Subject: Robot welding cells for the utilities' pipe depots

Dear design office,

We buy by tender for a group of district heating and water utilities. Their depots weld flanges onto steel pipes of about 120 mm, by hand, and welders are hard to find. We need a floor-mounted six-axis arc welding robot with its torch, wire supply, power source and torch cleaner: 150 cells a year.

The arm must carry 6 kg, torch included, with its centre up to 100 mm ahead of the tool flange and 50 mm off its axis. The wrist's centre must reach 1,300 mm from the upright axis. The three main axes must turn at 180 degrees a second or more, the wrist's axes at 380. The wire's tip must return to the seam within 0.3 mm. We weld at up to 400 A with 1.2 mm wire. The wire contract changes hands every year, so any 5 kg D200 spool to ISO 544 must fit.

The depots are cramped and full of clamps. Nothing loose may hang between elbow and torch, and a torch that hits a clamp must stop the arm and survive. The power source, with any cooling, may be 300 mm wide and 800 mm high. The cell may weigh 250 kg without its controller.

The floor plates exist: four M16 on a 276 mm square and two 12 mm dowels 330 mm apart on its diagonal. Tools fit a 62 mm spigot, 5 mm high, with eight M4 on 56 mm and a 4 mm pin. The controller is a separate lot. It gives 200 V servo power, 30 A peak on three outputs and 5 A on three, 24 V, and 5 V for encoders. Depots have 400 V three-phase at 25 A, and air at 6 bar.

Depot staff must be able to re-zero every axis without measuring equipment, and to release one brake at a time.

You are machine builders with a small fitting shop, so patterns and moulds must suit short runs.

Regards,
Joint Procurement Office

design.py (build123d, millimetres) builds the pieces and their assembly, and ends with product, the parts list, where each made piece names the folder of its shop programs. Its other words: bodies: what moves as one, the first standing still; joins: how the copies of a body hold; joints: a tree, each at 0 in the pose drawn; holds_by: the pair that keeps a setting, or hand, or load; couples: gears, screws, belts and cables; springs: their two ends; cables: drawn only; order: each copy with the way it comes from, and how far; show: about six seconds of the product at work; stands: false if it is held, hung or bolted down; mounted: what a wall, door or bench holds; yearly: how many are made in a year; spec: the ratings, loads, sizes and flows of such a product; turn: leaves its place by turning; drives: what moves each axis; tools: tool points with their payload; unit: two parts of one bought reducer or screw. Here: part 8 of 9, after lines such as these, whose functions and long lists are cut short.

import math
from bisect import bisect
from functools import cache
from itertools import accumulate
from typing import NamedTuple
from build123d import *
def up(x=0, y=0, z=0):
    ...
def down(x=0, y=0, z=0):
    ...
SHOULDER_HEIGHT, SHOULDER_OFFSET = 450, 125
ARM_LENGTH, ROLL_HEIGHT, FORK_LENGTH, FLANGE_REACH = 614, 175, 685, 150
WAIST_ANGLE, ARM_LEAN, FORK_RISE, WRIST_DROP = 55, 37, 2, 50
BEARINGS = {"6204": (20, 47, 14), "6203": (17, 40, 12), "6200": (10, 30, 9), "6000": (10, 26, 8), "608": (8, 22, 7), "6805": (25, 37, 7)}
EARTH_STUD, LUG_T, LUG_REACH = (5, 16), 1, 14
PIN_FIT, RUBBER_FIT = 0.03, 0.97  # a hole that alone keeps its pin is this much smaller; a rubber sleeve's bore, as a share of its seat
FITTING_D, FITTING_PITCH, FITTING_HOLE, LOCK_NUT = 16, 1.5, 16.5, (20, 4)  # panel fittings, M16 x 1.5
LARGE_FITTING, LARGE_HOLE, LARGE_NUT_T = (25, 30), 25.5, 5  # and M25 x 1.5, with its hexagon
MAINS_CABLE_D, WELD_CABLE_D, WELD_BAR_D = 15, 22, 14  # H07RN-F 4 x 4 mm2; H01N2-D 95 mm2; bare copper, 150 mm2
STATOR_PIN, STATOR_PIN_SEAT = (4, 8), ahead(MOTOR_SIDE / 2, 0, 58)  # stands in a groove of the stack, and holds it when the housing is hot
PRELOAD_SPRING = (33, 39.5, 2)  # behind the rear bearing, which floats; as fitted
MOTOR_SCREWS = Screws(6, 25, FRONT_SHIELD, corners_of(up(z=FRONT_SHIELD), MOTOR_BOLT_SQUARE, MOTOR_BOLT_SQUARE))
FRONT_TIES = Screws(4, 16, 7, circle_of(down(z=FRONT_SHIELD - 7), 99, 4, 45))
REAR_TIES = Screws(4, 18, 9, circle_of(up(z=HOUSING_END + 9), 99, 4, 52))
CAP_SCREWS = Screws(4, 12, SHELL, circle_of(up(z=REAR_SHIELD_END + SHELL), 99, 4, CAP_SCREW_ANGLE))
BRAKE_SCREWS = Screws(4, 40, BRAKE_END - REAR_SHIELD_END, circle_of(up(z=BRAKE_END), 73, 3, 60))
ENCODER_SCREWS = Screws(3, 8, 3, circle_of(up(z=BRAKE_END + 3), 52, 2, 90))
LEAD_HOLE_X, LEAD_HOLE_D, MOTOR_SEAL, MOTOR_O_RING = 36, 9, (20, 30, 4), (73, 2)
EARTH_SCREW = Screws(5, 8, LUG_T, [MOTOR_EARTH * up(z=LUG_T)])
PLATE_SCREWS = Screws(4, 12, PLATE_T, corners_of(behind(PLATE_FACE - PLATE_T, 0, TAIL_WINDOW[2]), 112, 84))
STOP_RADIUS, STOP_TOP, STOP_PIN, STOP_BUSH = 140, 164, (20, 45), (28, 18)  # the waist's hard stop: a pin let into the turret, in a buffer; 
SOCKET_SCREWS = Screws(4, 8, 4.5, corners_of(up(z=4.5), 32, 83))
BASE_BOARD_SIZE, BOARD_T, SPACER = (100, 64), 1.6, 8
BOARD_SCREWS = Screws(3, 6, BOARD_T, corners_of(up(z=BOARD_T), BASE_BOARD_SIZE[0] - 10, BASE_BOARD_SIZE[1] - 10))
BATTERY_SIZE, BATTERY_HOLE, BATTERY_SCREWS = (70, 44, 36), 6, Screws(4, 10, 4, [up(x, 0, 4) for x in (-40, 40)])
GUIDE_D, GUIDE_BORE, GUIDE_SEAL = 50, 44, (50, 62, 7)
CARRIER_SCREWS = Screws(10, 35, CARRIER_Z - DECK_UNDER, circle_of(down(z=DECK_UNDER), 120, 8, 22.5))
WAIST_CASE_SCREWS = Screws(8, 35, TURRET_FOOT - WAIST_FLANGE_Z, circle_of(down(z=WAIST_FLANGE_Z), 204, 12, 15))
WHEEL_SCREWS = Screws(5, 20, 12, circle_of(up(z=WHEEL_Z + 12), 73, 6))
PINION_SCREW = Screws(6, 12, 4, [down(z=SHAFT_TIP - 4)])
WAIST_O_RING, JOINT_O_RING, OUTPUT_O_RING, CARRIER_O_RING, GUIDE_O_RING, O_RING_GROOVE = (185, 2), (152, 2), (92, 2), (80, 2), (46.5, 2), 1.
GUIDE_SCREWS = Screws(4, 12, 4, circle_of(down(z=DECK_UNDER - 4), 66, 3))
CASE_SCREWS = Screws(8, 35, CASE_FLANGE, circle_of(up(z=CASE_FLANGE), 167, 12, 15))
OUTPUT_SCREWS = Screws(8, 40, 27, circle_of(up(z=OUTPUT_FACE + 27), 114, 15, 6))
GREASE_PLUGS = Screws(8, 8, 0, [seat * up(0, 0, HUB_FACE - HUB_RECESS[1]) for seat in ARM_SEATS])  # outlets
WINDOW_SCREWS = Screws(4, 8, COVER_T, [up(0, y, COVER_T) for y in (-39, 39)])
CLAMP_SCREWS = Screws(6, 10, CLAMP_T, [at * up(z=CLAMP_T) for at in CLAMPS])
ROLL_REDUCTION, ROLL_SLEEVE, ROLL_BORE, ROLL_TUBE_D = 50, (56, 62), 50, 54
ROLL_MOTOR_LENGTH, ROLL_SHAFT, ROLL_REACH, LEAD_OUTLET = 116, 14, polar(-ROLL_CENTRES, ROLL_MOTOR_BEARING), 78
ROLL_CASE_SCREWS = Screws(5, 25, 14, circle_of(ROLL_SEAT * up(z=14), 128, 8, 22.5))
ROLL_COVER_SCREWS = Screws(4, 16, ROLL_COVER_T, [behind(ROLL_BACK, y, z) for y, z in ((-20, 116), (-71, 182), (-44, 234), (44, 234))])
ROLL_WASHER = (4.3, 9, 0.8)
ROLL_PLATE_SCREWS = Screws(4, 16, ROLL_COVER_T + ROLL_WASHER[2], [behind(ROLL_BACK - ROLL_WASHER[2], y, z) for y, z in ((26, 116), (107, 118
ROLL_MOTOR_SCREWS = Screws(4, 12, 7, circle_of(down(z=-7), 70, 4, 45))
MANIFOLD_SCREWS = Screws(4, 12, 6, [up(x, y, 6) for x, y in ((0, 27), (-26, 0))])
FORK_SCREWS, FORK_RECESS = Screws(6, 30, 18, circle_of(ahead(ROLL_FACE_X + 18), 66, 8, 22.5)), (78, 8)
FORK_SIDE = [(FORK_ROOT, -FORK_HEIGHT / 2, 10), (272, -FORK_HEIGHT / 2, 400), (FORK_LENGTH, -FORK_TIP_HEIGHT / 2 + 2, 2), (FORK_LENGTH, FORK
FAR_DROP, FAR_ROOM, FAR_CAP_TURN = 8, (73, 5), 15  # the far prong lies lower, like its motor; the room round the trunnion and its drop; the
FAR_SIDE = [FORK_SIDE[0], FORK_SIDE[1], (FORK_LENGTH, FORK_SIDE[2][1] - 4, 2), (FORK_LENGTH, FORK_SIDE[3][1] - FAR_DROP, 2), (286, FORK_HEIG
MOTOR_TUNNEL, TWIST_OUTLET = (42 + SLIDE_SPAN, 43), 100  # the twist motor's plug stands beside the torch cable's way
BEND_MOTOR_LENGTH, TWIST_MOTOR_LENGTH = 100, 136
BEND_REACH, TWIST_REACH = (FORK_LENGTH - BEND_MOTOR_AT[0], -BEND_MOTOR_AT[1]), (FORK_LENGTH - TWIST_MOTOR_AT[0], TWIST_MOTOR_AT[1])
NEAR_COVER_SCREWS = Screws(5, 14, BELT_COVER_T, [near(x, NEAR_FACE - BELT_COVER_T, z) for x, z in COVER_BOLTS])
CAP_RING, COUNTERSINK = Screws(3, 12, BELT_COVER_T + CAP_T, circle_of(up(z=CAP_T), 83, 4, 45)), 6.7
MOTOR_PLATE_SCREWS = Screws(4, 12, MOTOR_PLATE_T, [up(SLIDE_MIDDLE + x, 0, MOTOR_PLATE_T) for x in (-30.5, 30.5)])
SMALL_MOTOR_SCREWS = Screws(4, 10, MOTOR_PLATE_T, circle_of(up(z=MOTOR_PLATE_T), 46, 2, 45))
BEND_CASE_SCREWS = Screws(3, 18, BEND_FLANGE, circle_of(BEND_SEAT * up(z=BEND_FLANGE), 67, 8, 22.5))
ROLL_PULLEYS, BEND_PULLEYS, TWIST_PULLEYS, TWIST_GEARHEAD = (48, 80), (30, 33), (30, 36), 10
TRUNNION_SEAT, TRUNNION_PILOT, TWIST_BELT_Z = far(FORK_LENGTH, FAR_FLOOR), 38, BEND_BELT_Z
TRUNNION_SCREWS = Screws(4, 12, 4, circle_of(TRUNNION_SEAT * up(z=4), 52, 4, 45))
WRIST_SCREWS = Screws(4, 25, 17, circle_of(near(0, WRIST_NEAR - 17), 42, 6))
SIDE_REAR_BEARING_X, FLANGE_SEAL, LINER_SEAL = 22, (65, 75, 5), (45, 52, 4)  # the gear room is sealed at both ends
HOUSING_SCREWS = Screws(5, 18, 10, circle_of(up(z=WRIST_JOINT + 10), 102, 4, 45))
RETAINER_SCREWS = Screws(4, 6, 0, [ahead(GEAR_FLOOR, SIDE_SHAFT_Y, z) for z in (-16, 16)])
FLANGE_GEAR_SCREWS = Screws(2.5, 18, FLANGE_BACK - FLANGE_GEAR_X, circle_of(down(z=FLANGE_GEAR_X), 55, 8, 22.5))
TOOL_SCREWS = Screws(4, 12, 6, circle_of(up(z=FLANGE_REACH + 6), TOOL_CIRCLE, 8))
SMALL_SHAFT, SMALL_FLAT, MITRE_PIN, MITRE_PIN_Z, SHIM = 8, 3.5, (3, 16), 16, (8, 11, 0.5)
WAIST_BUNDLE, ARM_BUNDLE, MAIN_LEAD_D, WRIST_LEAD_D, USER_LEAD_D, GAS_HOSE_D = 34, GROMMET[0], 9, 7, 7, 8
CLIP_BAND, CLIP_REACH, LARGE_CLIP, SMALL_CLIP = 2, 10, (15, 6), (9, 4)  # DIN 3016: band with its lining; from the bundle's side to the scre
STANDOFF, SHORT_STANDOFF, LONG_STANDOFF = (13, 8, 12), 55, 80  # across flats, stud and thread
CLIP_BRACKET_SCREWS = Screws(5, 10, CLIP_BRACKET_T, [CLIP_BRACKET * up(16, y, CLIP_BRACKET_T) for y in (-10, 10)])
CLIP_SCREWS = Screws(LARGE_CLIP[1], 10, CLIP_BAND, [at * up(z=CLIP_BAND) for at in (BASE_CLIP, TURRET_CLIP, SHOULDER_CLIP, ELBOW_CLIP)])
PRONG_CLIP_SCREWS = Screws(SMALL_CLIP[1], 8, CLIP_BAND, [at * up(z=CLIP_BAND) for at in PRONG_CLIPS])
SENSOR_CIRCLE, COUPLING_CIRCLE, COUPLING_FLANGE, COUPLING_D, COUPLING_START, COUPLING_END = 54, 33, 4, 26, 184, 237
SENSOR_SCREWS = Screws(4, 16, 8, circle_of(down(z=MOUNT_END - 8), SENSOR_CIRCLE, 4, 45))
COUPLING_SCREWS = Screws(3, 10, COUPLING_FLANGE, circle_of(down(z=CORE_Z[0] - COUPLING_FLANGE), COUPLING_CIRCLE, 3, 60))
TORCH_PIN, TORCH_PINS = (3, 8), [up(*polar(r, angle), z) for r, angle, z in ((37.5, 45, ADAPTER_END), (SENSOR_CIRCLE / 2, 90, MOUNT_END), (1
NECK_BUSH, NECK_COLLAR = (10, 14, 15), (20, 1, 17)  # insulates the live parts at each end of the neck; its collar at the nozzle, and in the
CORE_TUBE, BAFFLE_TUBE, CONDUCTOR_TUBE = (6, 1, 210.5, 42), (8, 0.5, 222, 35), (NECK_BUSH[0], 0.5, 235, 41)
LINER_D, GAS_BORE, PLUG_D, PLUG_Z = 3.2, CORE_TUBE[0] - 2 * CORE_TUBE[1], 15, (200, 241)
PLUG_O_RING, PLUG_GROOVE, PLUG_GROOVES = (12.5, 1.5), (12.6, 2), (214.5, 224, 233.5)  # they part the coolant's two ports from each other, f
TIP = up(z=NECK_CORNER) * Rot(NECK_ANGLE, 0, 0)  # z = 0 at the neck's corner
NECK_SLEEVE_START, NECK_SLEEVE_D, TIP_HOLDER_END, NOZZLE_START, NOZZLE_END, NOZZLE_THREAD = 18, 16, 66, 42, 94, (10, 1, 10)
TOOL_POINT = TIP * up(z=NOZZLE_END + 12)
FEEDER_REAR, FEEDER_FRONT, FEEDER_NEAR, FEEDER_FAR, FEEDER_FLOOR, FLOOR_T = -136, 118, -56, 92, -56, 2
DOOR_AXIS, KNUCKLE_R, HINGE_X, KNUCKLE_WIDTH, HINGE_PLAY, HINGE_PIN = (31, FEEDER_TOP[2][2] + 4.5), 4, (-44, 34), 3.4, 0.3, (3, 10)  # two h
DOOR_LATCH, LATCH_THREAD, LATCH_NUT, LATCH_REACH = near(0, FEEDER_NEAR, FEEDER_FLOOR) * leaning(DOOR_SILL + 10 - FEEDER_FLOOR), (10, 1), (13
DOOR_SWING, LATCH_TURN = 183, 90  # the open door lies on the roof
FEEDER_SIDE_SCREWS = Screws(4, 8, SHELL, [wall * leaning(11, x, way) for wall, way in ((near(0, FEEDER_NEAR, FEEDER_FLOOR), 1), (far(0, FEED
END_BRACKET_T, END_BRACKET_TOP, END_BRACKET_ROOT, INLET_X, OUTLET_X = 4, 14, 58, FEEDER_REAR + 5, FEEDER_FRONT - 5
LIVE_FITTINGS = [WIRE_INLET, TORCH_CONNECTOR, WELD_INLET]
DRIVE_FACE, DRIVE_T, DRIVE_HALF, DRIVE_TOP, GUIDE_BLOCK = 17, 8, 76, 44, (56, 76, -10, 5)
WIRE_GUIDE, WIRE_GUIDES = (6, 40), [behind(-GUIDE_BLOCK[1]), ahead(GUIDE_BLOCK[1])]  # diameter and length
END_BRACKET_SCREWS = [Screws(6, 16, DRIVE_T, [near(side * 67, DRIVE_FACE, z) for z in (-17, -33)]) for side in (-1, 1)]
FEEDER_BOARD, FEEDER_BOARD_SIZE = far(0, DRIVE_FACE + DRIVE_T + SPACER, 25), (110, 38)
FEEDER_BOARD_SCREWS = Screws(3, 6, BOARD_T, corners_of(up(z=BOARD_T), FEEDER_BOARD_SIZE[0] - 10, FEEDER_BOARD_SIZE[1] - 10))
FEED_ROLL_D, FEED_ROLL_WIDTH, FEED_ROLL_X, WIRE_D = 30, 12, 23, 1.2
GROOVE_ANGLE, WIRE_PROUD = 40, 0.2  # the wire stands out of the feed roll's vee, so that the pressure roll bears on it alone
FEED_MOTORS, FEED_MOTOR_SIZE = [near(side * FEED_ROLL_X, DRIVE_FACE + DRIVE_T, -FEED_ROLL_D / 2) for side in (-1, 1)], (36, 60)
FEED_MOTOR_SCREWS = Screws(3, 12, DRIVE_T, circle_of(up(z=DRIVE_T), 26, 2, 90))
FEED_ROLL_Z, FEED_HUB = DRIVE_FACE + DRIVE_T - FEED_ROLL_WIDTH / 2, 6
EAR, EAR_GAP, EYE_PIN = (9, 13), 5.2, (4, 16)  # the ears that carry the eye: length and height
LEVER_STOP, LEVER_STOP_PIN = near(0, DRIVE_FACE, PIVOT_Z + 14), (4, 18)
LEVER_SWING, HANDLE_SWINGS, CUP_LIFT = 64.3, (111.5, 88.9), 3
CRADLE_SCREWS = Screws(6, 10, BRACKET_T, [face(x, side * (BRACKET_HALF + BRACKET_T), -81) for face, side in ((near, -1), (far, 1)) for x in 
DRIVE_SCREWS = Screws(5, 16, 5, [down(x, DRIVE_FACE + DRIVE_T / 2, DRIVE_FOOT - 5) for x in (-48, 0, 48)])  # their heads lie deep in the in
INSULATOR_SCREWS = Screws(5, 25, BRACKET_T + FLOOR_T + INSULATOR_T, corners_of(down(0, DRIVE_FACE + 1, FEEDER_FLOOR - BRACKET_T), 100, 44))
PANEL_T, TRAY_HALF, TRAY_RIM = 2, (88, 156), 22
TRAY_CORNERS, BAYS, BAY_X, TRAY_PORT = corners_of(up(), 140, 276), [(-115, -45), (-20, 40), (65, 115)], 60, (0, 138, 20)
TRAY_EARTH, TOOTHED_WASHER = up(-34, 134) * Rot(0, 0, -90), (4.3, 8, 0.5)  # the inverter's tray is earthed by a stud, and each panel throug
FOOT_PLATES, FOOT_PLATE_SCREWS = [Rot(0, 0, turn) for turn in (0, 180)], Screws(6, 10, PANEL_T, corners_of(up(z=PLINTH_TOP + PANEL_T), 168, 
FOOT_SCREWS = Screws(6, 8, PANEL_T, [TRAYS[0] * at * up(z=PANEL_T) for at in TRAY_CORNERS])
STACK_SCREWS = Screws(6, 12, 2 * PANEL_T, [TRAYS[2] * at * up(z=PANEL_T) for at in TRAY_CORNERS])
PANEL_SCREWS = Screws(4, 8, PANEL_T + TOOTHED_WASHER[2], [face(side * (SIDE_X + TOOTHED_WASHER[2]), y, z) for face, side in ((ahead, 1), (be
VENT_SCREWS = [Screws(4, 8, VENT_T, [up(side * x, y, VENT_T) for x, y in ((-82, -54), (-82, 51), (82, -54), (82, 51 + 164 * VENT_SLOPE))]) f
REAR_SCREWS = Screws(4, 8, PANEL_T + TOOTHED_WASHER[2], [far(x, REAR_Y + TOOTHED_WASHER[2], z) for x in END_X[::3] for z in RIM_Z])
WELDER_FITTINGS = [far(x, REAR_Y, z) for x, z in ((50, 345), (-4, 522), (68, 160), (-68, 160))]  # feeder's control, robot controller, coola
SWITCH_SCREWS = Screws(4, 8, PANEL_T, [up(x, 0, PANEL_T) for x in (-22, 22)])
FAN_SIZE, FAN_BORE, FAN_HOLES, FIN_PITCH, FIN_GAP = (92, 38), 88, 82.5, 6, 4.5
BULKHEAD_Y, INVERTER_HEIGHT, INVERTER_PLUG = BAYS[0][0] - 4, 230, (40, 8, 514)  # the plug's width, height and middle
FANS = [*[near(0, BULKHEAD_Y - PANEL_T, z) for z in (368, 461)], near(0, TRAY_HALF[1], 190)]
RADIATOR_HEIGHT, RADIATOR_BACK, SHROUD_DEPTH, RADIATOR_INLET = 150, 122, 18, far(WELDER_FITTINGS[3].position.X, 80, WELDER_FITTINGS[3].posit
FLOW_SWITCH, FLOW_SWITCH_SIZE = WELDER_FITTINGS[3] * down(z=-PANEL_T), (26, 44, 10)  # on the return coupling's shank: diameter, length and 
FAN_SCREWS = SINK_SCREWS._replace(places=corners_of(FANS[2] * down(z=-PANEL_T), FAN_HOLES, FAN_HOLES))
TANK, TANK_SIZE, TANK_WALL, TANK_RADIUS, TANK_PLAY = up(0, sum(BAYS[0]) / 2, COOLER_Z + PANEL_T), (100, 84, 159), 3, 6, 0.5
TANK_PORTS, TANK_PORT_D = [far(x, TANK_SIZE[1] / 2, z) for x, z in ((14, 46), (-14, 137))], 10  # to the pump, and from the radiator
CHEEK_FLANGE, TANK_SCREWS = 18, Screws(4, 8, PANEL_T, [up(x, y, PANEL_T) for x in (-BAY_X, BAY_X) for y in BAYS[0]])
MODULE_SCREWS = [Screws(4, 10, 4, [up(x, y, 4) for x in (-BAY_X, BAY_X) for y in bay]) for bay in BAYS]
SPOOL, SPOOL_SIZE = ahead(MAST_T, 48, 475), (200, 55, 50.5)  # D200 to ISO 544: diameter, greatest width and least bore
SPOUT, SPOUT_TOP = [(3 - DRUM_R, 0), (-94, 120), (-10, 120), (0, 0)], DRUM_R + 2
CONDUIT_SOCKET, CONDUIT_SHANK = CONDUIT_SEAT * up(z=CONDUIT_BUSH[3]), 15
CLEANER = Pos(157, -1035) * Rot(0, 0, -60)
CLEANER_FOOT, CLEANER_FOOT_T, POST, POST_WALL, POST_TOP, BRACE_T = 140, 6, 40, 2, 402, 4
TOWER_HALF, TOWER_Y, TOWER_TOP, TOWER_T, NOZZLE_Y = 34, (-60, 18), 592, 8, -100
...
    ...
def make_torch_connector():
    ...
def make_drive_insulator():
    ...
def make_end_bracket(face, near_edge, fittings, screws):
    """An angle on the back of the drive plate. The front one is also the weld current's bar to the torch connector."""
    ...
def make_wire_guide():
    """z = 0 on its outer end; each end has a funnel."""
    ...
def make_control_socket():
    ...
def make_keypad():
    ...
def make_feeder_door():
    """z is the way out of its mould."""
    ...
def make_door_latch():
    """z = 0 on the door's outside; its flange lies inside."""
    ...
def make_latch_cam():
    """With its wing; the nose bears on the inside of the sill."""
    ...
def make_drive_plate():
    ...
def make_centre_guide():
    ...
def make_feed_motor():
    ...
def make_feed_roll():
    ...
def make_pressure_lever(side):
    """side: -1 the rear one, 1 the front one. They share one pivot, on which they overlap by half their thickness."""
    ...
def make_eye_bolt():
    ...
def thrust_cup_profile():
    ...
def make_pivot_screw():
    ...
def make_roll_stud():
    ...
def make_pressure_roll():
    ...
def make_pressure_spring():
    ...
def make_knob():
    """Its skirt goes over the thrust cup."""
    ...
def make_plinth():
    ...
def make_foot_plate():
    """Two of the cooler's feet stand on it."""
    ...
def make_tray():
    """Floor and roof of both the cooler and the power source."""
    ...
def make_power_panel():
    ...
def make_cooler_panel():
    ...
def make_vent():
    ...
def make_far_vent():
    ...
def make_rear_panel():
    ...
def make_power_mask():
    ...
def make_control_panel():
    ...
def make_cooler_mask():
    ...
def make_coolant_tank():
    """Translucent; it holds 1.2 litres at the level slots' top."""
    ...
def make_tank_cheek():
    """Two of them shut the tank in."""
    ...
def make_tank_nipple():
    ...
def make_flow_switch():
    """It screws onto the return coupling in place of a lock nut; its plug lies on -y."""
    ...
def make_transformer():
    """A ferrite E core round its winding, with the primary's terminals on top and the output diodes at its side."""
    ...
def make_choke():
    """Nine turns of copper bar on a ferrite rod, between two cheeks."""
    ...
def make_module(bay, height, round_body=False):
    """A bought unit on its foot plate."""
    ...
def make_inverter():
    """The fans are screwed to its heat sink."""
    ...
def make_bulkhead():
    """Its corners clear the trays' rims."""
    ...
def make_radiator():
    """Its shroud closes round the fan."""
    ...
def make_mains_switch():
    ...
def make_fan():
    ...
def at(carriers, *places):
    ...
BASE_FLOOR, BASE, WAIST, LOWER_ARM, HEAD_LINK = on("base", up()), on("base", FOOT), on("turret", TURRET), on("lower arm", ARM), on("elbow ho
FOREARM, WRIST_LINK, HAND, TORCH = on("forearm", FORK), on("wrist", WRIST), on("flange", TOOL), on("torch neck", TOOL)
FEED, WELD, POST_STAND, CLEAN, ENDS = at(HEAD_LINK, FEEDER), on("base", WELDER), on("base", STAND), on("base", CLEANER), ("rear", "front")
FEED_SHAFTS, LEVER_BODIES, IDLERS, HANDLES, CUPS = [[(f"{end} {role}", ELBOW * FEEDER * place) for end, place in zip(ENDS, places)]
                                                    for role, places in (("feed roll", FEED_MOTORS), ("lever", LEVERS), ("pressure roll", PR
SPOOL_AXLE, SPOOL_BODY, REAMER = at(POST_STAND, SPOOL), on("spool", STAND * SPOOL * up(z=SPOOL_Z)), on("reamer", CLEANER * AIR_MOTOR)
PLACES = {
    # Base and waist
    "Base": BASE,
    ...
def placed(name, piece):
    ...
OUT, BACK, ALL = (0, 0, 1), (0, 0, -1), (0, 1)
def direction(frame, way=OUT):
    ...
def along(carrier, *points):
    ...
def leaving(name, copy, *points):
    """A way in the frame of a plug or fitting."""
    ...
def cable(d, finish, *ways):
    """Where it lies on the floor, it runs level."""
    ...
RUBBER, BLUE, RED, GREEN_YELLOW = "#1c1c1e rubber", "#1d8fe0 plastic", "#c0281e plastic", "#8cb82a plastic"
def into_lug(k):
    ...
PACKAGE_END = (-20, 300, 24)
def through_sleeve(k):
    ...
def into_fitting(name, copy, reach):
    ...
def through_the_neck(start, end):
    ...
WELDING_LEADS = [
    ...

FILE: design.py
    # weld current, and the package of control lead and coolant hoses, in their sleeves on the lower arm
    cable(WELD_CABLE_D, RUBBER, into_fitting("Weld socket", 0, 49)[::-1], along(WELD, (0, 272, 322), (-6, 308, 250), (-24, 344, 120), (-106, 446, 11), (-230, 570, 11), (-320, 700, 11), (-300, 812, 11)),
          along(BASE_FLOOR, (-433, -372, 11), (-257, -417, 11), (-67, -474, 11), (50, -468, 11), (145, -392, 18), (208, -292, 52), (258, -186, 140)), along(WAIST, (253, -150, 256), (199, -149, 396)), through_sleeve(1),
          along(LOWER_ARM, (62, -162, 570)), along(HEAD_LINK, (28, -180, 62), (-18, -160, 110), (-52, -108, 134)), leaving("Angled weld socket", 0, (-30, 0, 22), (-22, 0, 22))),
    cable(28, RUBBER, along(WELD, PACKAGE_END, (-130, 400, 14), (-320, 590, 14), (-420, 780, 14), (-385, 922, 14)),
          along(BASE_FLOOR, (-403, -241, 14), (-235, -337, 14), (-83, -358, 14), (30, -322, 28), (98, -262, 78), (122, -206, 176)), along(WAIST, (146, -204, 292), (130, -166, 400)), through_sleeve(0),
          along(LOWER_ARM, (2, -150, 556)), along(HEAD_LINK, (8, -158, 30), (18, -134, 102), (38, -71, 138))),
    cable(8, RUBBER, along(WELD, PACKAGE_END, (20, 262, 60), (44, 256, 200), (50, 244, 312)), into_fitting("Control socket", 3, 45)),
    *[cable(8, hose, along(WELD, PACKAGE_END, (x, 258, 50), (WELDER_FITTINGS[2 + k].position.X, 232, 130)), into_fitting("Coolant coupling", k, 29)) for k, (hose, x) in enumerate(((BLUE, 34), (RED, -44)))],
    cable(6, RUBBER, leaving("Manifold", 0, (0, -8, 48), (0, -8, 58)), along(HEAD_LINK, (-40, -44, 104), (-100, -30, 66), (-250, -30, 44), (-280, -28, 38), (-312, -22, 34), (-326, -10, 56), (-302, 0, 72), (-284, 20, 76), (-306, 42, 82), (-390, 44, 90), (-414, 44, 112)),
          into_fitting("Control socket", 1, 45)),
    *[cable(4, hose, along(HEAD_LINK, (x + 16, -33, 126), (x + 6, -18, 132), (x, -11, 148), (x, -9, 162))) for hose, x in ((BLUE, 26), (RED, 14))],  # coolant to the torch cable
    cable(WELD_CABLE_D, RUBBER, into_fitting("Weld socket", 1, 49)[::-1], along(WELD, (-64, 272, 322), (-72, 308, 250), (-100, 326, 120), (-196, 380, 11), (-300, 440, 11))),  # work return
    # wire conduit, and the wire itself. The conduit rises from the stand in one arch; it is cut to 1.9 m, for the work in front of the robot and the cleaner
    cable(12, "#3a3638 rubber", into_fitting("Conduit socket", 0, 35)[::-1], along(BASE_FLOOR, (-1142, -892, 790), (-1132, -984, 918), (-1058, -1056, 1036), (-930, -1036, 1118), (-832, -918, 1136), (-816, -762, 1124), (-880, -540, 1076)),
          along(HEAD_LINK, (-680, -318, 96), (-656, -162, 90), (-560, -42, 120)), into_fitting("Wire inlet", 0, 70)),
    cable(WIRE_D, "copper", along(SPOOL_AXLE, (-89, 18, 30), (-69, SPOUT_TOP, 25)), leaving("Conduit socket", 0, (0, 0, -CONDUIT_SHANK), (0, 0, 1 - CONDUIT_SHANK), (0, 0, 35))),
    cable(WIRE_D, "copper", leaving("Wire inlet", 0, (0, 0, 70)),
          along(FEED, *[(side * x, 0, z) for side in (-1, 1) for x, z in ((GUIDE_BLOCK[1], 0), (GUIDE_BLOCK[1] - WIRE_GUIDE[1], 0), (FEED_ROLL_X, WIRE_PROUD - WIRE_D / 2), (5, 0))[::-side]]), leaving("Torch connector", 0, (0, 0, 132))),
    # In the neck's core tube a sleeved steel liner leads the wire into the contact tip's cone
    cable(LINER_D, "white plastic", through_the_neck(COUPLING_START, TIP_HOLDER_END - 7)),
    cable(WIRE_D, "copper", along(TORCH, (TIP * up(z=TIP_HOLDER_END - 7)).position, TOOL_POINT.position))]

FEEDER_LEADS = [
    cable(4, RUBBER, along(FEED, (FEEDER_REAR + 10, 44, -20), (-100, 48, -12), (-66, 56, 14), (-42, 46, 19))),
    *[cable(2, core, along(FEED, (x, 42, z), (x - 3, 62, z + 1), (side * FEED_ROLL_X + 3 * k, 72, 18), (side * FEED_ROLL_X + 3 * k, 72, 2)))
      for side, pins in ((-1, ((40, 11), (40, 13.5), (49, 20))), (1, ((40, 29), (40, 31.5), (49, 29)))) for k, (core, (x, z)) in enumerate(zip((RUBBER, RED, BLUE), pins))],  # feed motors and their encoders
    *[cable(2, RUBBER, along(FEED, (x, 42, 10.5), (x + side * 6, 54, 22), (side * 30, 52, 48), (side * 70, 30, 54), (side * 92, -10, 36)), leaving("Keypad", k, (0, 0, -8), (0, 0, 0))) for k, (side, x) in enumerate(((-1, 13), (1, 18)))],
    cable(2.5, RUBBER, along(FEED, (11, 42, 38), (0, 54, 48), (-60, 40, 56), (-88, 8, 42), (FEEDER_REAR + 39, 0, 38))),  # gas valve
    cable(4, BLUE, along(FEED, (FEEDER_REAR + 39, 0, 32), (-84, -14, 20), (-60, -24, -34), (60, -24, -34), (90, -14, -18), (FEEDER_FRONT - 22, -3, -4))),  # gas to the torch
    cable(2.5, RUBBER, along(FEED, (FEEDER_FRONT - 13, 20, 34), (92, 28, 38), (50, 60, 48), (-70, 60, 44), (-104, 46, 22), (FEEDER_REAR + 10, 44, 20)))]  # collision sensor to the user cable

COOLER_LEAD_END = (0, 138, 268)
WELDER_LEADS = [
    cable(MAINS_CABLE_D, RUBBER, along(WELD, (-300, 330, 7.5), (-190, 276, 7.5), (-124, 262, 110), (-66, 262, 430), (-52, 238, 504)), into_fitting("Mains gland", 0, 21), along(WELD, (-50, 146, 525))),
    *[cable(4.5, core, along(WELD, (-50, 146, z), (-50, 140, z), (-39, 115, z), (-14, 104, z), (-8, 104, z), (21, 104, z))) for core, z in (("#6b4226 plastic", 529.5), (RUBBER, 525), ("grey plastic", 520.5))],  # its three phases to the switch
    cable(4.5, GREEN_YELLOW, along(WELD, (-54.5, 146, 525), (-57, 130, 521), (-69, 116, 480), (-75, 126, 400), (-76, 133, 335), (-68, 134, 306)), into_lug(2)),  # its earth core to the inverter's tray
    cable(4, GREEN_YELLOW, into_lug(1)[::-1], along(WELD, (-74, 146, 521), (-78, 130, 526), (-80, 117, 500), (-81, 121, 400), (-80, 127, 335), (-68, 129, 306)), into_lug(2)),  # and on to the rear panel
    cable(MAINS_CABLE_D - 2, RUBBER, along(WELD, (48, 96, 520), (48, 50, 512), (40, -41, 500))),  # switch to inverter, 3 x 4 mm2
    cable(12, RUBBER, along(WELD, (20, -41, 476), (20, -4, 459), (20, 12, 422))),  # inverter to transformer, 2 x 10 mm2
    cable(WELD_BAR_D, "copper", along(WELD, (0, 44, 347), (0, 65, 347))), cable(WELD_BAR_D, "copper", along(WELD, (0, 115, 346), (0, 148, 345))),  # through the choke to plus
    cable(WELD_BAR_D, "copper", along(WELD, (-50, 10, 345), (-59, 24, 345), (-62, 50, 345), (-62, 148, 345))),  # minus
    cable(4, RUBBER, leaving("Control panel", 0, (0, 0, 0), (0, 0, -8)), along(WELD, (0, -161, 552), (0, -156, 530), (0, -142, 515), (0, BULKHEAD_Y - 8, INVERTER_PLUG[2]))),  # control panel to inverter

    cable(5, RUBBER, along(WELD, (-4, 148, 522), (-4, 140, 522), (-4, 122, 534), (-4, 126, 556), (-4, 137, 572), (-4, 137, 596), (-8, 112, 622), (-12, 44, 622))),  # interface to its socket
    cable(8, RUBBER, into_fitting("Control socket", 4, 45)[::-1], along(WELD, (-10, 250, 496), (-34, 292, 400), (-70, 330, 250), (-130, 352, 90), (-230, 372, 4), (-330, 390, 4))),  # and on to the robot's controller
    *[cable(2, core, along(WELD, (side * x, BULKHEAD_Y - 8, INVERTER_PLUG[2]), (side * (x + 8), -y, INVERTER_PLUG[2] + 1), (side * 48, -y, INVERTER_PLUG[2] - 2), (side * 58, -y, z + 14), (side * FAN_SIZE[0] / 2, -y, z)))
      for side, z in ((-1, FANS[0].position.Z), (1, FANS[1].position.Z)) for core, x, y in ((RED, 16, 136), (RUBBER, 12, 139))],  # the heat sink's fans
    cable(5, RUBBER, along(WELD, (0, -41, 506), (2, 40, 544), (3, 112, 546), (3, 138, 572), (3, 138, 596), (3, 112, 622), (3, 44, 622))),  # interface
    cable(5, RUBBER, along(WELD, (40, -41, 446), (62, 20, 430), (62, 100, 372), (50, 148, 345))),  # control socket
    cable(5, RUBBER, along(WELD, (-24, -41, 440), (-24, 70, 430), (-20, 124, 360), (0, 138, 300), (0, 138, 282), COOLER_LEAD_END)),  # to the cooler, where its cores part
    *[cable(2, core, along(WELD, COOLER_LEAD_END, (x, 144, 254), (x, 146, FANS[2].position.Z + FAN_SIZE[0] / 2))) for core, x in ((RED, 6), (RUBBER, 9))],  # its fan
    cable(3, RUBBER, along(WELD, COOLER_LEAD_END, (-36, 132, 258), (-62, 90, 230), (-66, 40, 180), (-60, 16, 156), (-48, 10, 152))),  # the pump
    cable(3, RUBBER, along(WELD, COOLER_LEAD_END, (-44, 140, 254), (-66, 146, 224), (-80, 146, 190), (-83, 140, 144), (-76, 132, 126)), leaving("Flow switch", 0, (0, -28, 30), (0, -19, 30))),  # the flow switch, which enables the inverter
    cable(2.5, RUBBER, leaving("Priming key", 0, (0, 0, 0), (0, 0, -14)), along(WELD, (-60, -150, 232), (-66, -60, 210), (-66, -14, 170), (-60, 2, 152), (-48, 4, 148))),
    # The coolant goes from the tank through the pump to the torch, and back through the flow switch and the radiator
    cable(8, BLUE, leaving("Tank nipple", 0, (0, 0, 10), (0, 0, 18))), cable(8, BLUE, along(WELD, (48, 10, 152), (74, 40, 155), (72, 100, 159)), leaving("Coolant coupling", 0, (0, 0, -30), (0, 0, -22))),
    cable(8, RED, leaving("Flow switch", 0, (0, 0, sum(FLOW_SWITCH_SIZE[1:]))), along(WELD, RADIATOR_INLET.position)),
    cable(8, RED, along(at(WELD, TANK * TANK_PORTS[1]), (0, 0, BAYS[2][0] - 4 - (TANK * TANK_PORTS[1]).position.Y), (0, 0, 10)))]


def up_the_post(x, y, height):
    """In at the post's slot, and up to the valves."""
    return along(CLEAN, (x, -28, height), (x, -18, height + 1), (x, y, height + 22), (x, y, POST_TOP), (x, y + 0.5, POST_TOP + TOWER_T), (x, TOWER_Y[1] + PANEL_T, VALVES.position.Z - y))


CLEANER_HOSES = [
    *[cable(4.5, BLUE, along([("lift carriage", CLEANER)], (x, NOZZLE_Y + 6, 346), (x, NOZZLE_Y + 16, 324)), along(CLEAN, (x, -58, 316)), up_the_post(x, 3, 330)) for x in (-3, 3)],
    *[cable(4, BLUE, along(CLEAN, (x, TOWER_FACE - 5, 407), (x, TOWER_FACE - 4, 388), (x, -54, 362)), up_the_post(x, -3, 352)) for x in (-3, 3)],
    cable(4, BLUE, along(CLEAN, (0, TOWER_Y[0] + CYLINDER_SCREWS.grip, 562), (0, -12, 554), (0, -4, 530), (0, -4, 460), (0, 8, 438), (0, TOWER_Y[1] + PANEL_T, 436.5))),  # nozzle clamp
    cable(6, BLUE, along(CLEAN, (10, 38, POST_TOP), (6, 40, 382), (-4, 29, 352), (-16, 26, 300), (-17, 26, 190), (-4, 28, 120), (-4, 40, 24), (-4, 66, 10))),  # air supply
    cable(6, RUBBER, along(CLEAN, (-16, 37, 374), (-24, 28, 320), (-24, 25, 190), (-10, 30, 110), (-11, 40, 24), (-11, 66, 10))),  # from the controller to the valves
    *[cable(1.5, core, along(CLEAN, (-16, 37, 374), (x, y, 395), (x, y, POST_TOP))) for x in (-25, -19, -13, -7) for core, y in ((RED, 34), (RUBBER, 40))],  # two cores for each coil
    *[cable(4, BLUE, along(CLEAN, (28, y, 458), (28, y, 468))) for y in (26, 34)],  # to the sprayer
    *[cable(4, BLUE, along(CLEAN, (-36, 30, z), (-50, 26, z + 1), (-51, y + 6, z + 6), (-50, y, 452), (-50, y, 462))) for y, z in ((2, 430), (-12, 418))],  # to the wire cutter
    cable(3, "clear", along(CLEAN, (14, 46, 324), (14, 62, 340), (14, 120, 356), (14, 146, 400), (14, 116, 454), (14, 82, 476)))]  # anti-spatter fluid


# ================================================================ The work: a pipe is welded to its flange, then the nozzle is reamed
def aim(torch):
    """The joint values that bring the wire's end to a place; z of the place is the way the wire points."""
    flange = torch * TOOL_POINT.inverse()
    centre, forearm = flange.position, math.hypot(FORK_LENGTH, ROLL_HEIGHT)
    out, high = math.hypot(centre.X, centre.Y) - SHOULDER_OFFSET, centre.Z - SHOULDER_HEIGHT
    span, slope = math.hypot(out, high), math.degrees(math.atan2(high, out))
    corner = lambda side, opposite: math.degrees(math.acos((side ** 2 + span ** 2 - opposite ** 2) / (2 * side * span)))
    waist, shoulder = math.degrees(math.atan2(centre.Y, centre.X)), ARM_LEAN + 90 - slope - corner(ARM_LENGTH, forearm)
    rise = slope - corner(forearm, ARM_LENGTH) - math.degrees(math.atan2(ROLL_HEIGHT, FORK_LENGTH))
    wrist = (Rot(0, 0, waist) * Rot(0, -rise, 0)).inverse() * flange
    x, y, z = (Vector(direction(wrist, way)) for way in (OUT, (1, 0, 0), (0, 1, 0)))
    roll, bend, twist = (math.degrees(angle) for angle in (math.atan2(x.Y, -x.Z), math.acos(x.X), math.atan2(y.X, z.X)))
    return {name: round(value, 3) for name, value in zip(("waist", "shoulder", "elbow", "roll", "bend", "twist"), (waist, shoulder, FORK_RISE - rise - shoulder, roll, bend - WRIST_DROP, twist))}


PLUMB, PIPE, PIPE_R, WORK_ANGLE, SEAM, WIRE_STEP = Rot(0, 0, 90) * down(), up(880, 160, 380), 60, 45, range(-120, 121, 60), 80
NOZZLE_SEAT = up(*(CLEANER * up(0, NOZZLE_Y, YOKE_Z - 28)).position) * Rot(0, 0, -85) * PLUMB


def on_seam(angle, back=0):
    return aim(PIPE * Rot(0, 0, angle) * up(PIPE_R) * Rot(0, WORK_ANGLE, 0) * PLUMB * up(z=-back))


def wire_fed(length):
    return {**{f"{end} feed roll": -round(math.degrees(2 * length / FEED_ROLL_D)) for end in ENDS}, "spool": -round(math.degrees(2 * length / (SPOOL_SIZE[0] - 20)))}


SHOW = [
    {"move": on_seam(SEAM[0]), "seconds": 1.1},
    *[{"move": {**on_seam(angle), **wire_fed(k * WIRE_STEP)}, "seconds": 0.55, "steady": True} for k, angle in enumerate(SEAM) if k],
    {"move": on_seam(SEAM[-1], 200), "seconds": 0.4},
    {"move": aim(NOZZLE_SEAT * up(z=-90)), "seconds": 1.2}, {"move": aim(NOZZLE_SEAT * up(z=-30)), "seconds": 0.2, "steady": True}, {"move": aim(NOZZLE_SEAT), "seconds": 0.2},
    {"move": {"nozzle clamp": CLAMP_GAP}, "seconds": 0.2}, {"move": {"reamer lift": LIFT_STROKE, "reamer": 1800}, "seconds": 0.9}]


def hinge(name, on_body, moves, frame, way=OUT, **more):
    return {"name": name, "type": "hinge", "on": on_body, "moves": moves, "at": list(frame.position), "axis": direction(frame, way), **more}


def spinning(on_body, carrier):
    (body, frame), = carrier
    return hinge(body, on_body, body, frame)


def pressure_joints(k):
    """A wire is threaded so: open the door, lift the cup, swing the handle out, and the lever up."""
    (handle, frame), (cup, _), (lever, pivot), side = HANDLES[k], CUPS[k], LEVER_BODIES[k], 2 * k - 1
    door, held = {"door latch": LATCH_TURN, "feeder door": DOOR_SWING}, [f"Thrust cup-{k + 1}", f"{lever.capitalize()}-1"]
    return [hinge(handle, "elbow housing", handle, frame, (side, 0, 0), range=[0, HANDLE_SWINGS[k]], after={**door, cup: CUP_LIFT}, holds_by=held),
            {**hinge(cup, handle, cup, frame, range=[0, CUP_LIFT]), "type": "slide"},
            hinge(lever, "elbow housing", lever, pivot, (0, 0, side), range=[-0.5, LEVER_SWING], after={**door, cup: CUP_LIFT, handle: HANDLE_SWINGS[k]}, holds_by=held)]


def pairs(first, second, how):
    return [[f"{first}-{n + 1}", f"{second}-{n + 1}", how] for n in range(len(PLACES[first]))]


def drive(joint, by, rated, peak, speed, **more):
    return {"joint": joint, "by": by, "rated": rated, "peak": peak, "speed": speed, "brake": True, **more}


def geared(motor, ratio, *limits):
    """Rated and peak torque at a joint: what its motor gives through the gearing, or what the gearing bears if that is less."""
    return [min(int(torque * ratio * EFFICIENCY), limit) for torque, limit in zip(motor, limits)]


MAIN_TORQUE, ROLL_TORQUE, WRIST_TORQUE, EFFICIENCY = (4.8, 14), (0.64, 1.9), (0.32, 0.95), 0.8
ELBOW_DROP = ARM_LEAN - FORK_RISE  # from square to the lower arm


if __name__ == "__main__":
    assembly = Compound(children=[
        *placed("Base", make_base()),  # Base
        *placed("Connector plate", make_connector_plate()),  # Connector plate
        *placed("Board shelf", make_board_shelf()),  # Board shelf
        *placed("Plate screw", make_cap_screw(*PLATE_SCREWS[:2])),  # Plate screw
        *placed("Earth stud", make_ring(0, *EARTH_STUD)),  # Earth stud
        *placed("Earth lug", make_earth_lug()),  # Earth lug
        *placed("Earth nut", make_nut(5, 8, 4.7)),  # Earth nut
        *placed("Harness socket", make_harness_socket()),  # Harness socket
        *placed("Socket screw", make_cap_screw(*SOCKET_SCREWS[:2])),  # Socket screw
        *placed("User socket", make_fitting([(18, 12)], [(12, 6)])),  # User socket
        *placed("Gas union", make_fitting([(17, 16)], [(12, 12)], 6)),  # Gas union
        *placed("Board spacer", make_spacer()),  # Board spacer
        *placed("Base board", make_board(BASE_BOARD_SIZE, BOARD_SCREWS)),  # Base board
        *placed("Board screw", make_cap_screw(*BOARD_SCREWS[:2])),  # Board screw
        *placed("Battery box", make_battery_box()),  # Battery box
        *placed("Battery box screw", make_cap_screw(*BATTERY_SCREWS[:2])),  # Battery box screw
        *placed("Guide tube", make_guide_tube()),  # Guide tube
        *placed("Guide screw", make_cap_screw(*GUIDE_SCREWS[:2])),  # Guide screw
        *placed("Guide O-ring", make_o_ring(*GUIDE_O_RING)),  # Guide O-ring
        *placed("Guide seal", make_ring(*GUIDE_SEAL)),  # Guide seal
        *placed("Waist carrier", make_waist_carrier()),  # Waist carrier
        *placed("Waist case", make_waist_case()),  # Waist case
        *placed("Waist sleeve", make_waist_sleeve()),  # Waist sleeve
        *placed("Waist O-ring", make_o_ring(*WAIST_O_RING)),  # Waist O-ring
        *placed("Carrier O-ring", make_o_ring(*CARRIER_O_RING)),  # Carrier O-ring
        *placed("Carrier screw", make_cap_screw(*CARRIER_SCREWS[:2])),  # Carrier screw
        *placed("Waist case screw", make_cap_screw(*WAIST_CASE_SCREWS[:2])),  # Waist case screw
        *placed("Centre wheel", make_centre_wheel()),  # Centre wheel
        *placed("Wheel screw", make_cap_screw(*WHEEL_SCREWS[:2])),  # Wheel screw
        *placed("Waist pinion", make_waist_pinion()),  # Waist pinion
        *placed("Pinion washer", make_ring(6.6, 22, 3)),  # Pinion washer
        *placed("Pinion screw", make_cap_screw(*PINION_SCREW[:2])),  # Pinion screw
        *placed("Turret", make_turret()),  # Turret
        *placed("Stop bush", make_ring(STOP_PIN[0] * RUBBER_FIT, *STOP_BUSH)),  # Stop bush
        *placed("Stop pin", make_ring(0, *STOP_PIN)),  # Stop pin
        *placed("Front shield", make_front_shield()),  # Front shield
        *placed("Motor housing", make_motor_housing()),  # Motor housing
        *placed("Rear shield", make_rear_shield()),  # Rear shield
        *placed("Motor cap", make_motor_cap()),  # Motor cap
        *placed("Stator", make_stator()),  # Stator
        *placed("Stator pin", make_ring(0, *STATOR_PIN)),  # Stator pin
        *placed("Rotor", make_rotor()),  # Rotor
        *placed("Motor shaft", make_motor_shaft()),  # Motor shaft
        *placed("Key", make_key()),  # Key
        *placed("Front bearing outer ring", make_bearing_ring(BEARINGS["6204"], True)),  # Front bearing outer ring
        *placed("Front bearing inner ring", make_bearing_ring(BEARINGS["6204"], False)),  # Front bearing inner ring
        *placed("Rear bearing outer ring", make_bearing_ring(BEARINGS["6203"], True, floats=True)),  # Rear bearing outer ring
        *placed("Rear bearing inner ring", make_bearing_ring(BEARINGS["6203"], False, floats=True)),  # Rear bearing inner ring
        *placed("Preload spring", make_ring(*PRELOAD_SPRING)),  # Preload spring
        *placed("Motor seal", make_ring(*MOTOR_SEAL)),  # Motor seal
        *placed("Brake", make_brake()),  # Brake
        *placed("Motor earth lug", make_earth_lug()),  # Motor earth lug
        *placed("Motor earth screw", make_cap_screw(*EARTH_SCREW[:2])),  # Motor earth screw
        *placed("Brake disc", make_brake_disc()),  # Brake disc
        *placed("Encoder", make_encoder()),  # Encoder
        *placed("Encoder disc", make_encoder_disc()),  # Encoder disc
        *placed("Encoder set screw", make_set_screw(3, 3)),  # Encoder set screw
        *placed("Front tie screw", make_cap_screw(*FRONT_TIES[:2])),  # Front tie screw
        *placed("Rear tie screw", make_cap_screw(*REAR_TIES[:2])),  # Rear tie screw
        *placed("Brake screw", make_cap_screw(*BRAKE_SCREWS[:2])),  # Brake screw
        *placed("Encoder screw", make_cap_screw(*ENCODER_SCREWS[:2])),  # Encoder screw
        *placed("Motor cap screw", make_cap_screw(*CAP_SCREWS[:2])),  # Motor cap screw
        *placed("Motor socket", make_motor_socket()),  # Motor socket
        *placed("Motor lock nut", make_nut(FITTING_D, *LOCK_NUT)),  # Motor lock nut
        *placed("Motor plug", make_angled_plug(22, 22, 10)),  # Motor plug
        *placed("Motor O-ring", make_o_ring(*MOTOR_O_RING)),  # Motor O-ring
        *placed("Motor screw", make_cap_screw(*MOTOR_SCREWS[:2])),  # Motor screw
        *placed("Joint case", make_joint_case()),  # Joint case
        *placed("Joint output", make_joint_output()),  # Joint output
        *placed("Joint input gear", make_joint_input()),  # Joint input gear
        *placed("Input gear screw", make_cap_screw(*INPUT_GEAR_SCREW[:2])),  # Input gear screw
        *placed("Joint O-ring", make_o_ring(*JOINT_O_RING)),  # Joint O-ring
        *placed("Output O-ring", make_o_ring(*OUTPUT_O_RING)),  # Output O-ring
        *placed("Case screw", make_cap_screw(*CASE_SCREWS[:2])),  # Case screw
        *placed("Output screw", make_cap_screw(*OUTPUT_SCREWS[:2])),  # Output screw
        *placed("Lower arm", make_lower_arm()),  # Lower arm
        *placed("Grease plug", make_set_screw(*GREASE_PLUGS[:2])),  # Grease plug
        *placed("Window cover", make_window_cover()),  # Window cover
        *placed("Grommet", make_window_grommet()),  # Grommet
        *placed("Hose clip", make_hose_clip()),  # Hose clip
        *placed("Window screw", make_button_screw(*WINDOW_SCREWS[:2])),  # Window screw
        *placed("Hose sleeve", make_sleeve()),  # Hose sleeve
        *placed("Sleeve clamp", make_sleeve_clamp()),  # Sleeve clamp
        *placed("Clamp screw", make_cap_screw(*CLAMP_SCREWS[:2])),  # Clamp screw
        *placed("Elbow housing", make_elbow_housing()),  # Elbow housing
        *placed("Chamber gland", make_fitting([(18, 12), (9, 4)])),  # Chamber gland
        *placed("Roll case", make_roll_case()),  # Roll case
        *placed("Roll output", make_roll_output()),  # Roll output
        *placed("Roll wave generator", make_roll_input()),  # Roll wave generator
        *placed("Roll tube", make_roll_tube()),  # Roll tube
        *placed("Roll case screw", make_cap_screw(*ROLL_CASE_SCREWS[:2])),  # Roll case screw
        *placed("Roll pulley", make_pulley(ROLL_PULLEYS[1], ROLL_SLEEVE[1], 4)),  # Roll pulley
        *placed("Roll pulley screw", make_set_screw(4, 5)),  # Roll pulley screw
        *placed("Roll motor pulley", make_pulley(ROLL_PULLEYS[0], ROLL_SHAFT, 4)),  # Roll motor pulley
        *placed("Roll motor pulley screw", make_set_screw(4, 12)),  # Roll motor pulley screw
        *placed("Roll belt", make_belt(ROLL_PULLEYS, ROLL_REACH)),  # Roll belt
        *placed("Roll cover", make_roll_cover()),  # Roll cover
        *placed("Roll cover screw", make_cap_screw(*ROLL_COVER_SCREWS[:2])),  # Roll cover screw
        *placed("Roll motor plate", make_roll_motor_plate()),  # Roll motor plate
        *placed("Roll plate washer", make_ring(*ROLL_WASHER)),  # Roll plate washer
        *placed("Roll plate screw", make_cap_screw(*ROLL_PLATE_SCREWS[:2])),  # Roll plate screw
        *placed("Roll motor", make_roll_motor()),  # Roll motor
        *placed("Roll motor shaft", make_servo_rotor(60, ROLL_MOTOR_LENGTH, ROLL_SHAFT, 25)),  # Roll motor shaft
        *placed("Roll motor screw", make_cap_screw(*ROLL_MOTOR_SCREWS[:2])),  # Roll motor screw
        *placed("Servo plug", make_angled_plug(16, 28, 6)),  # Servo plug
        *placed("Manifold", make_manifold()),  # Manifold
        *placed("Manifold screw", make_cap_screw(*MANIFOLD_SCREWS[:2])),  # Manifold screw
        *placed("Fork", make_fork()),  # Fork
        *placed("Fork screw", make_cap_screw(*FORK_SCREWS[:2])),  # Fork screw
        *placed("Belt cover", make_belt_cover(FORK_SIDE, 0)),  # Belt cover
        *placed("Far cover", make_belt_cover(FAR_SIDE, FAR_DROP, FAR_CAP_TURN)),  # Far cover
        *placed("Belt cover screw", make_button_screw(*NEAR_COVER_SCREWS[:2])),  # Belt cover screw
        *placed("Wrist cap", make_wrist_cap()),  # Wrist cap
        *placed("Wrist cap screw", make_countersunk_screw(*CAP_RING[:2])),  # Wrist cap screw
        *placed("Motor plate", make_motor_plate()),  # Motor plate
        *placed("Motor plate screw", make_cap_screw(*MOTOR_PLATE_SCREWS[:2])),  # Motor plate screw
        *placed("Wrist motor screw", make_button_screw(*SMALL_MOTOR_SCREWS[:2])),  # Wrist motor screw
        *placed("Bend motor", make_wrist_motor(BEND_MOTOR_LENGTH, LEAD_OUTLET, 1)),  # Bend motor
        *placed("Bend motor shaft", make_servo_rotor(40, BEND_MOTOR_LENGTH, SMALL_SHAFT, 27)),  # Bend motor shaft
        *placed("Twist motor", make_wrist_motor(TWIST_MOTOR_LENGTH, TWIST_OUTLET, -1)),  # Twist motor
        *placed("Twist motor shaft", make_servo_rotor(40, TWIST_MOTOR_LENGTH, SMALL_SHAFT, 27)),  # Twist motor shaft
        *placed("Motor pulley", make_pulley(BEND_PULLEYS[0], SMALL_SHAFT, 4)),  # Motor pulley
        *placed("Bend pulley", make_pulley(BEND_PULLEYS[1], SMALL_SHAFT, 4)),  # Bend pulley
        *placed("Twist pulley", make_pulley(TWIST_PULLEYS[1], SMALL_SHAFT, 4, TWIST_BELT_Z - TRUNNION_END)),  # Twist pulley
        *placed("Pulley screw", make_set_screw(4, 8)),  # Pulley screw
        *placed("Bend belt", make_belt(BEND_PULLEYS, BEND_REACH)),  # Bend belt
        *placed("Twist belt", make_belt(TWIST_PULLEYS, TWIST_REACH)),  # Twist belt
        *placed("Bend case", make_bend_case()),  # Bend case
        *placed("Bend output", make_bend_output()),  # Bend output
        *placed("Bend wave generator", make_bend_input()),  # Bend wave generator
        *placed("Bend case screw", make_cap_screw(*BEND_CASE_SCREWS[:2])),  # Bend case screw
        *placed("Wrist screw", make_cap_screw(*WRIST_SCREWS[:2])),  # Wrist screw
        *placed("Trunnion", make_trunnion()),  # Trunnion
        *placed("Trunnion screw", make_button_screw(*TRUNNION_SCREWS[:2])),  # Trunnion screw
        *placed("Trunnion bearing outer ring", make_bearing_ring(BEARINGS["6805"], True)),  # Trunnion bearing outer ring
        *placed("Trunnion bearing inner ring", make_bearing_ring(BEARINGS["6805"], False)),  # Trunnion bearing inner ring
        *placed("Wrist body", make_wrist_body()),  # Wrist body
        *placed("Cross shaft", make_cross_shaft()),  # Cross shaft
        *placed("Mitre shim", make_ring(*SHIM)),  # Mitre shim
        *placed("Cross bearing outer ring", make_bearing_ring(BEARINGS["608"], True)),  # Cross bearing outer ring
        *placed("Cross bearing inner ring", make_bearing_ring(BEARINGS["608"], False)),  # Cross bearing inner ring
        *placed("Side shaft", make_side_shaft()),  # Side shaft
        *placed("Side front bearing outer ring", make_bearing_ring(BEARINGS["6000"], True)),  # Side front bearing outer ring
        *placed("Side front bearing inner ring", make_bearing_ring(BEARINGS["6000"], False)),  # Side front bearing inner ring
        *placed("Side rear bearing outer ring", make_bearing_ring(BEARINGS["608"], True, floats=True)),  # Side rear bearing outer ring
        *placed("Side rear bearing inner ring", make_bearing_ring(BEARINGS["608"], False, floats=True)),  # Side rear bearing inner ring
        *placed("Side shaft clip", make_clip()),  # Side shaft clip
        *placed("Retainer screw", make_button_screw(*RETAINER_SCREWS[:2])),  # Retainer screw
        *placed("Mitre gear", make_mitre_gear()),  # Mitre gear
        *placed("Mitre pin", make_ring(0, *MITRE_PIN)),  # Mitre pin
        *placed("Flange housing", make_flange_housing()),  # Flange housing
        *placed("Housing screw", make_cap_screw(*HOUSING_SCREWS[:2])),  # Housing screw
        *placed("Flange bearing outer ring", make_crossed_roller_ring(True)),  # Flange bearing outer ring
        *placed("Flange bearing inner ring", make_crossed_roller_ring(False)),  # Flange bearing inner ring
        *placed("Flange seal", make_ring(*FLANGE_SEAL)),  # Flange seal
        *placed("Tool flange", make_tool_flange()),  # Tool flange
        *placed("Flange gear", make_flange_gear()),  # Flange gear
        *placed("Flange gear screw", make_cap_screw(*FLANGE_GEAR_SCREWS[:2])),  # Flange gear screw
        *placed("Flange liner", make_flange_liner()),  # Flange liner
        *placed("Liner seal", make_ring(*LINER_SEAL)),  # Liner seal
        *placed("Base standoff", make_standoff(SHORT_STANDOFF)),  # Base standoff
        *placed("Turret standoff", make_standoff(LONG_STANDOFF)),  # Turret standoff
        *placed("Elbow standoff", make_standoff(SHORT_STANDOFF)),  # Elbow standoff
        *placed("Clip bracket", make_clip_bracket()),  # Clip bracket
        *placed("Clip bracket screw", make_cap_screw(*CLIP_BRACKET_SCREWS[:2])),  # Clip bracket screw
        *placed("Waist clip", make_cable_clip(WAIST_BUNDLE, *LARGE_CLIP)),  # Waist clip
        *placed("Arm clip", make_cable_clip(ARM_BUNDLE, *LARGE_CLIP)),  # Arm clip
        *placed("Clip screw", make_cap_screw(*CLIP_SCREWS[:2])),  # Clip screw
        *placed("Prong clip", make_cable_clip(WRIST_LEAD_D, *SMALL_CLIP)),  # Prong clip
        *placed("Prong clip screw", make_cap_screw(*PRONG_CLIP_SCREWS[:2])),  # Prong clip screw
        *placed("Tool pin", make_ring(0, 4, 12)),  # Tool pin
        *placed("Torch adapter", make_torch_adapter()),  # Torch adapter

        *placed("Tool screw", make_cap_screw(*TOOL_SCREWS[:2])),  # Tool screw
        *placed("Torch pin", make_ring(0, *TORCH_PIN)),  # Torch pin
        *placed("Torch mount", make_torch_mount()),  # Torch mount
        *placed("Mount screw", make_set_screw(5, 5)),  # Mount screw
        *placed("Collision sensor", make_collision_sensor()),  # Collision sensor
        *placed("Sensor core", make_sensor_core()),  # Sensor core
        *placed("Sensor screw", make_cap_screw(*SENSOR_SCREWS[:2])),  # Sensor screw
        *placed("Neck holder", make_neck_holder()),  # Neck holder
        *placed("Neck", make_neck_tube(*NECK_JACKET)),  # Neck
        *placed("Neck insulation", make_neck_tube(*NECK_INSULATION)),  # Neck insulation
        *placed("Conductor tube", make_neck_tube(*CONDUCTOR_TUBE)),  # Conductor tube
        *placed("Baffle tube", make_neck_tube(*BAFFLE_TUBE)),  # Baffle tube
        *placed("Core tube", make_neck_tube(*CORE_TUBE)),  # Core tube
        *placed("Neck foot", make_neck_foot()),  # Neck foot
        *placed("Foot bush", make_neck_bush(NECK_COLLAR[2])),  # Foot bush
        *placed("Neck plug", make_neck_plug()),  # Neck plug
        *placed("Plug O-ring", make_o_ring(*PLUG_O_RING)),  # Plug O-ring
        *placed("Neck sleeve", make_turned(NECK_SLEEVE)),  # Neck sleeve
        *placed("Tip bush", make_neck_bush(NECK_COLLAR[0])),  # Tip bush
        *placed("Cable coupling", make_cable_coupling()),  # Cable coupling
        *placed("Coupling screw", make_cap_screw(*COUPLING_SCREWS[:2])),  # Coupling screw
        *placed("Tip holder", make_tip_holder()),  # Tip holder
        *placed("Contact tip", make_contact_tip()),  # Contact tip
        *placed("Gas nozzle", make_nozzle()),  # Gas nozzle
        *placed("Torch sleeve", make_torch_sleeve()),  # Torch sleeve
        *placed("Feeder bracket", make_feeder_bracket()),  # Feeder bracket
        *placed("Bracket screw", make_cap_screw(*BRACKET_SCREWS[:2])),  # Bracket screw
        *placed("Feeder cradle", make_feeder_cradle()),  # Feeder cradle
        *placed("Cradle screw", make_button_screw(*CRADLE_SCREWS[:2])),  # Cradle screw
        *placed("Feeder floor", make_feeder_floor()),  # Feeder floor
        *placed("Feeder case", make_feeder_case()),  # Feeder case
        *placed("Feeder side screw", make_button_screw(*FEEDER_SIDE_SCREWS[:2])),  # Feeder side screw
        *placed("Keypad", make_keypad()),  # Keypad
        *placed("Feeder door", make_feeder_door()),  # Feeder door
        *placed("Hinge pin", make_ring(0, *HINGE_PIN)),  # Hinge pin
        *placed("Door latch", make_door_latch()),  # Door latch
        *placed("Latch cam", make_latch_cam()),  # Latch cam
        *placed("Latch nut", make_nut(LATCH_THREAD[0], *LATCH_NUT)),  # Latch nut
        *placed("Feeder board", make_board(FEEDER_BOARD_SIZE, FEEDER_BOARD_SCREWS)),  # Feeder board
        *placed("Feeder board screw", make_cap_screw(*FEEDER_BOARD_SCREWS[:2])),  # Feeder board screw
        *placed("Wire inlet", make_fitting([(26, 4), (22, 19), (15, 16), (17, 26)], [(8, -INLET_X - GUIDE_BLOCK[1] - 12)], 2.5, flats=True)),  # Wire inlet
        *placed("Gas valve", make_fitting([(22, 30)], [(11, 22)], 4)),  # Gas valve
        *placed("Control socket", make_control_socket()),  # Control socket
        *placed("Weld socket", make_fitting([(32, 26), (26, 18)], size=LARGE_FITTING)),  # Weld socket
        *placed("Angled weld socket", make_angled_socket()),  # Angled weld socket
        *placed("Torch connector", make_torch_connector()),  # Torch connector
        *placed("Feeder lock nut", make_nut(FITTING_D, *LOCK_NUT)),  # Feeder lock nut
        *placed("Valve nut", make_nut(FITTING_D, *LOCK_NUT)),  # Valve nut
        *placed("Inlet bracket", make_end_bracket(INLET_X, -14, LIVE_FITTINGS[:1], END_BRACKET_SCREWS[0])),  # Inlet bracket
        *placed("Outlet bracket", make_end_bracket(OUTLET_X, -34, LIVE_FITTINGS[1:], END_BRACKET_SCREWS[1])),  # Outlet bracket
        *placed("End bracket screw", make_button_screw(*END_BRACKET_SCREWS[0][:2])),  # End bracket screw
        *placed("Drive insulator", make_drive_insulator()),  # Drive insulator
        *placed("Insulator screw", make_button_screw(*INSULATOR_SCREWS[:2])),  # Insulator screw
        *placed("Insulator nut", make_nut(5, 8, 4.7)),  # Insulator nut
        *placed("Drive plate", make_drive_plate()),  # Drive plate
        *placed("Drive plate screw", make_button_screw(*DRIVE_SCREWS[:2])),  # Drive plate screw
        *placed("Centre guide", make_centre_guide()),  # Centre guide
        *placed("Wire guide", make_wire_guide()),  # Wire guide
        *placed("Feed motor", make_feed_motor()),  # Feed motor
        *placed("Feed motor shaft", make_servo_rotor(*FEED_MOTOR_SIZE, SMALL_SHAFT, FEED_ROLL_Z + FEED_ROLL_WIDTH - 1)),  # Feed motor shaft
        *placed("Feed motor screw", make_cap_screw(*FEED_MOTOR_SCREWS[:2])),  # Feed motor screw
        *placed("Feed roll", make_feed_roll()),  # Feed roll
        *placed("Feed roll screw", make_set_screw(3, 4)),  # Feed roll screw
        *placed("Rear lever", make_pressure_lever(-1)),  # Rear lever
        *placed("Front lever", make_pressure_lever(1)),  # Front lever
        *placed("Pivot screw", make_pivot_screw()),  # Pivot screw
        *placed("Lever stop pin", make_ring(0, *LEVER_STOP_PIN)),  # Lever stop pin
        *placed("Roll stud", make_roll_stud()),  # Roll stud
        *placed("Pressure roll", make_pressure_roll()),  # Pressure roll
        *placed("Pressure stud", make_eye_bolt()),  # Pressure stud
        *placed("Eye pin", make_ring(0, *EYE_PIN)),  # Eye pin
        *placed("Thrust cup", make_turned(thrust_cup_profile())),  # Thrust cup
        *placed("Pressure spring", make_pressure_spring()),  # Pressure spring
        *placed("Pressure knob", make_knob()),  # Pressure knob
        *placed("Plinth", make_plinth()),  # Plinth
        *placed("Foot plate", make_foot_plate()),  # Foot plate
        *placed("Foot plate screw", make_button_screw(*FOOT_PLATE_SCREWS[:2])),  # Foot plate screw
        *placed("Rubber mount", make_rubber_mount()),  # Rubber mount
        *placed("Mount bolt", make_cap_screw(*FOOT_SCREWS[:2])),  # Mount bolt
        *placed("Tray", make_tray()),  # Tray
        *placed("Stack screw", make_cap_screw(*STACK_SCREWS[:2])),  # Stack screw
        *placed("Stack nut", make_nut(6, 10, 5.2)),  # Stack nut
        *placed("Cooler panel", make_cooler_panel()),  # Cooler panel
        *placed("Power panel", make_power_panel()),  # Power panel
        *placed("Panel screw", make_button_screw(*PANEL_SCREWS[:2])),  # Panel screw
        *placed("Toothed washer", make_ring(*TOOTHED_WASHER)),  # Toothed washer
        *placed("Vent", make_vent()),  # Vent
        *placed("Far vent", make_far_vent()),  # Far vent
        *placed("Vent screw", make_button_screw(*VENT_SCREWS[0][:2])),  # Vent screw
        *placed("Rear panel", make_rear_panel()),  # Rear panel
        *placed("Rear screw", make_button_screw(*REAR_SCREWS[:2])),  # Rear screw
        *placed("Coolant coupling", make_fitting([(14, 24)], [(9, 12)], 5)),  # Coolant coupling
        *placed("Flow switch", make_flow_switch()),  # Flow switch
        *placed("Mains gland", make_fitting([(28, 16)], bore=MAINS_CABLE_D, size=LARGE_FITTING)),  # Mains gland
        *placed("Mains switch", make_mains_switch()),  # Mains switch
        *placed("Switch screw", make_button_screw(*SWITCH_SCREWS[:2])),  # Switch screw
        *placed("Welder lock nut", make_nut(FITTING_D, *LOCK_NUT)),  # Welder lock nut
        *placed("Large lock nut", make_nut(*LARGE_FITTING, LARGE_NUT_T)),  # Large lock nut
        *placed("Fan", make_fan()),  # Fan
        *placed("Fan screw", make_cap_screw(*FAN_SCREWS[:2])),  # Fan screw
        *placed("Fan nut", make_nut(4, 7, 3.2)),  # Fan nut
        *placed("Bulkhead", make_bulkhead()),  # Bulkhead
        *placed("Inverter", make_inverter()),  # Inverter
        *placed("Transformer", make_transformer()),  # Transformer
        *placed("Choke", make_choke()),  # Choke
        *placed("Coolant tank", make_coolant_tank()),  # Coolant tank
        *placed("Tank cheek", make_tank_cheek()),  # Tank cheek
        *placed("Tank screw", make_button_screw(*TANK_SCREWS[:2])),  # Tank screw
        *placed("Tank nipple", make_tank_nipple()),  # Tank nipple
        *placed("Coolant pump", make_module(1, 76, round_body=True)),  # Coolant pump
        *placed("Radiator", make_radiator()),  # Radiator
        *placed("Module screw", make_button_screw(*MODULE_SCREWS[0][:2])),  # Module screw
        *placed("Cooler mask", make_cooler_mask()),  # Cooler mask
        *placed("Power mask", make_power_mask()),  # Power mask
        *placed("Control panel", make_control_panel()),  # Control panel
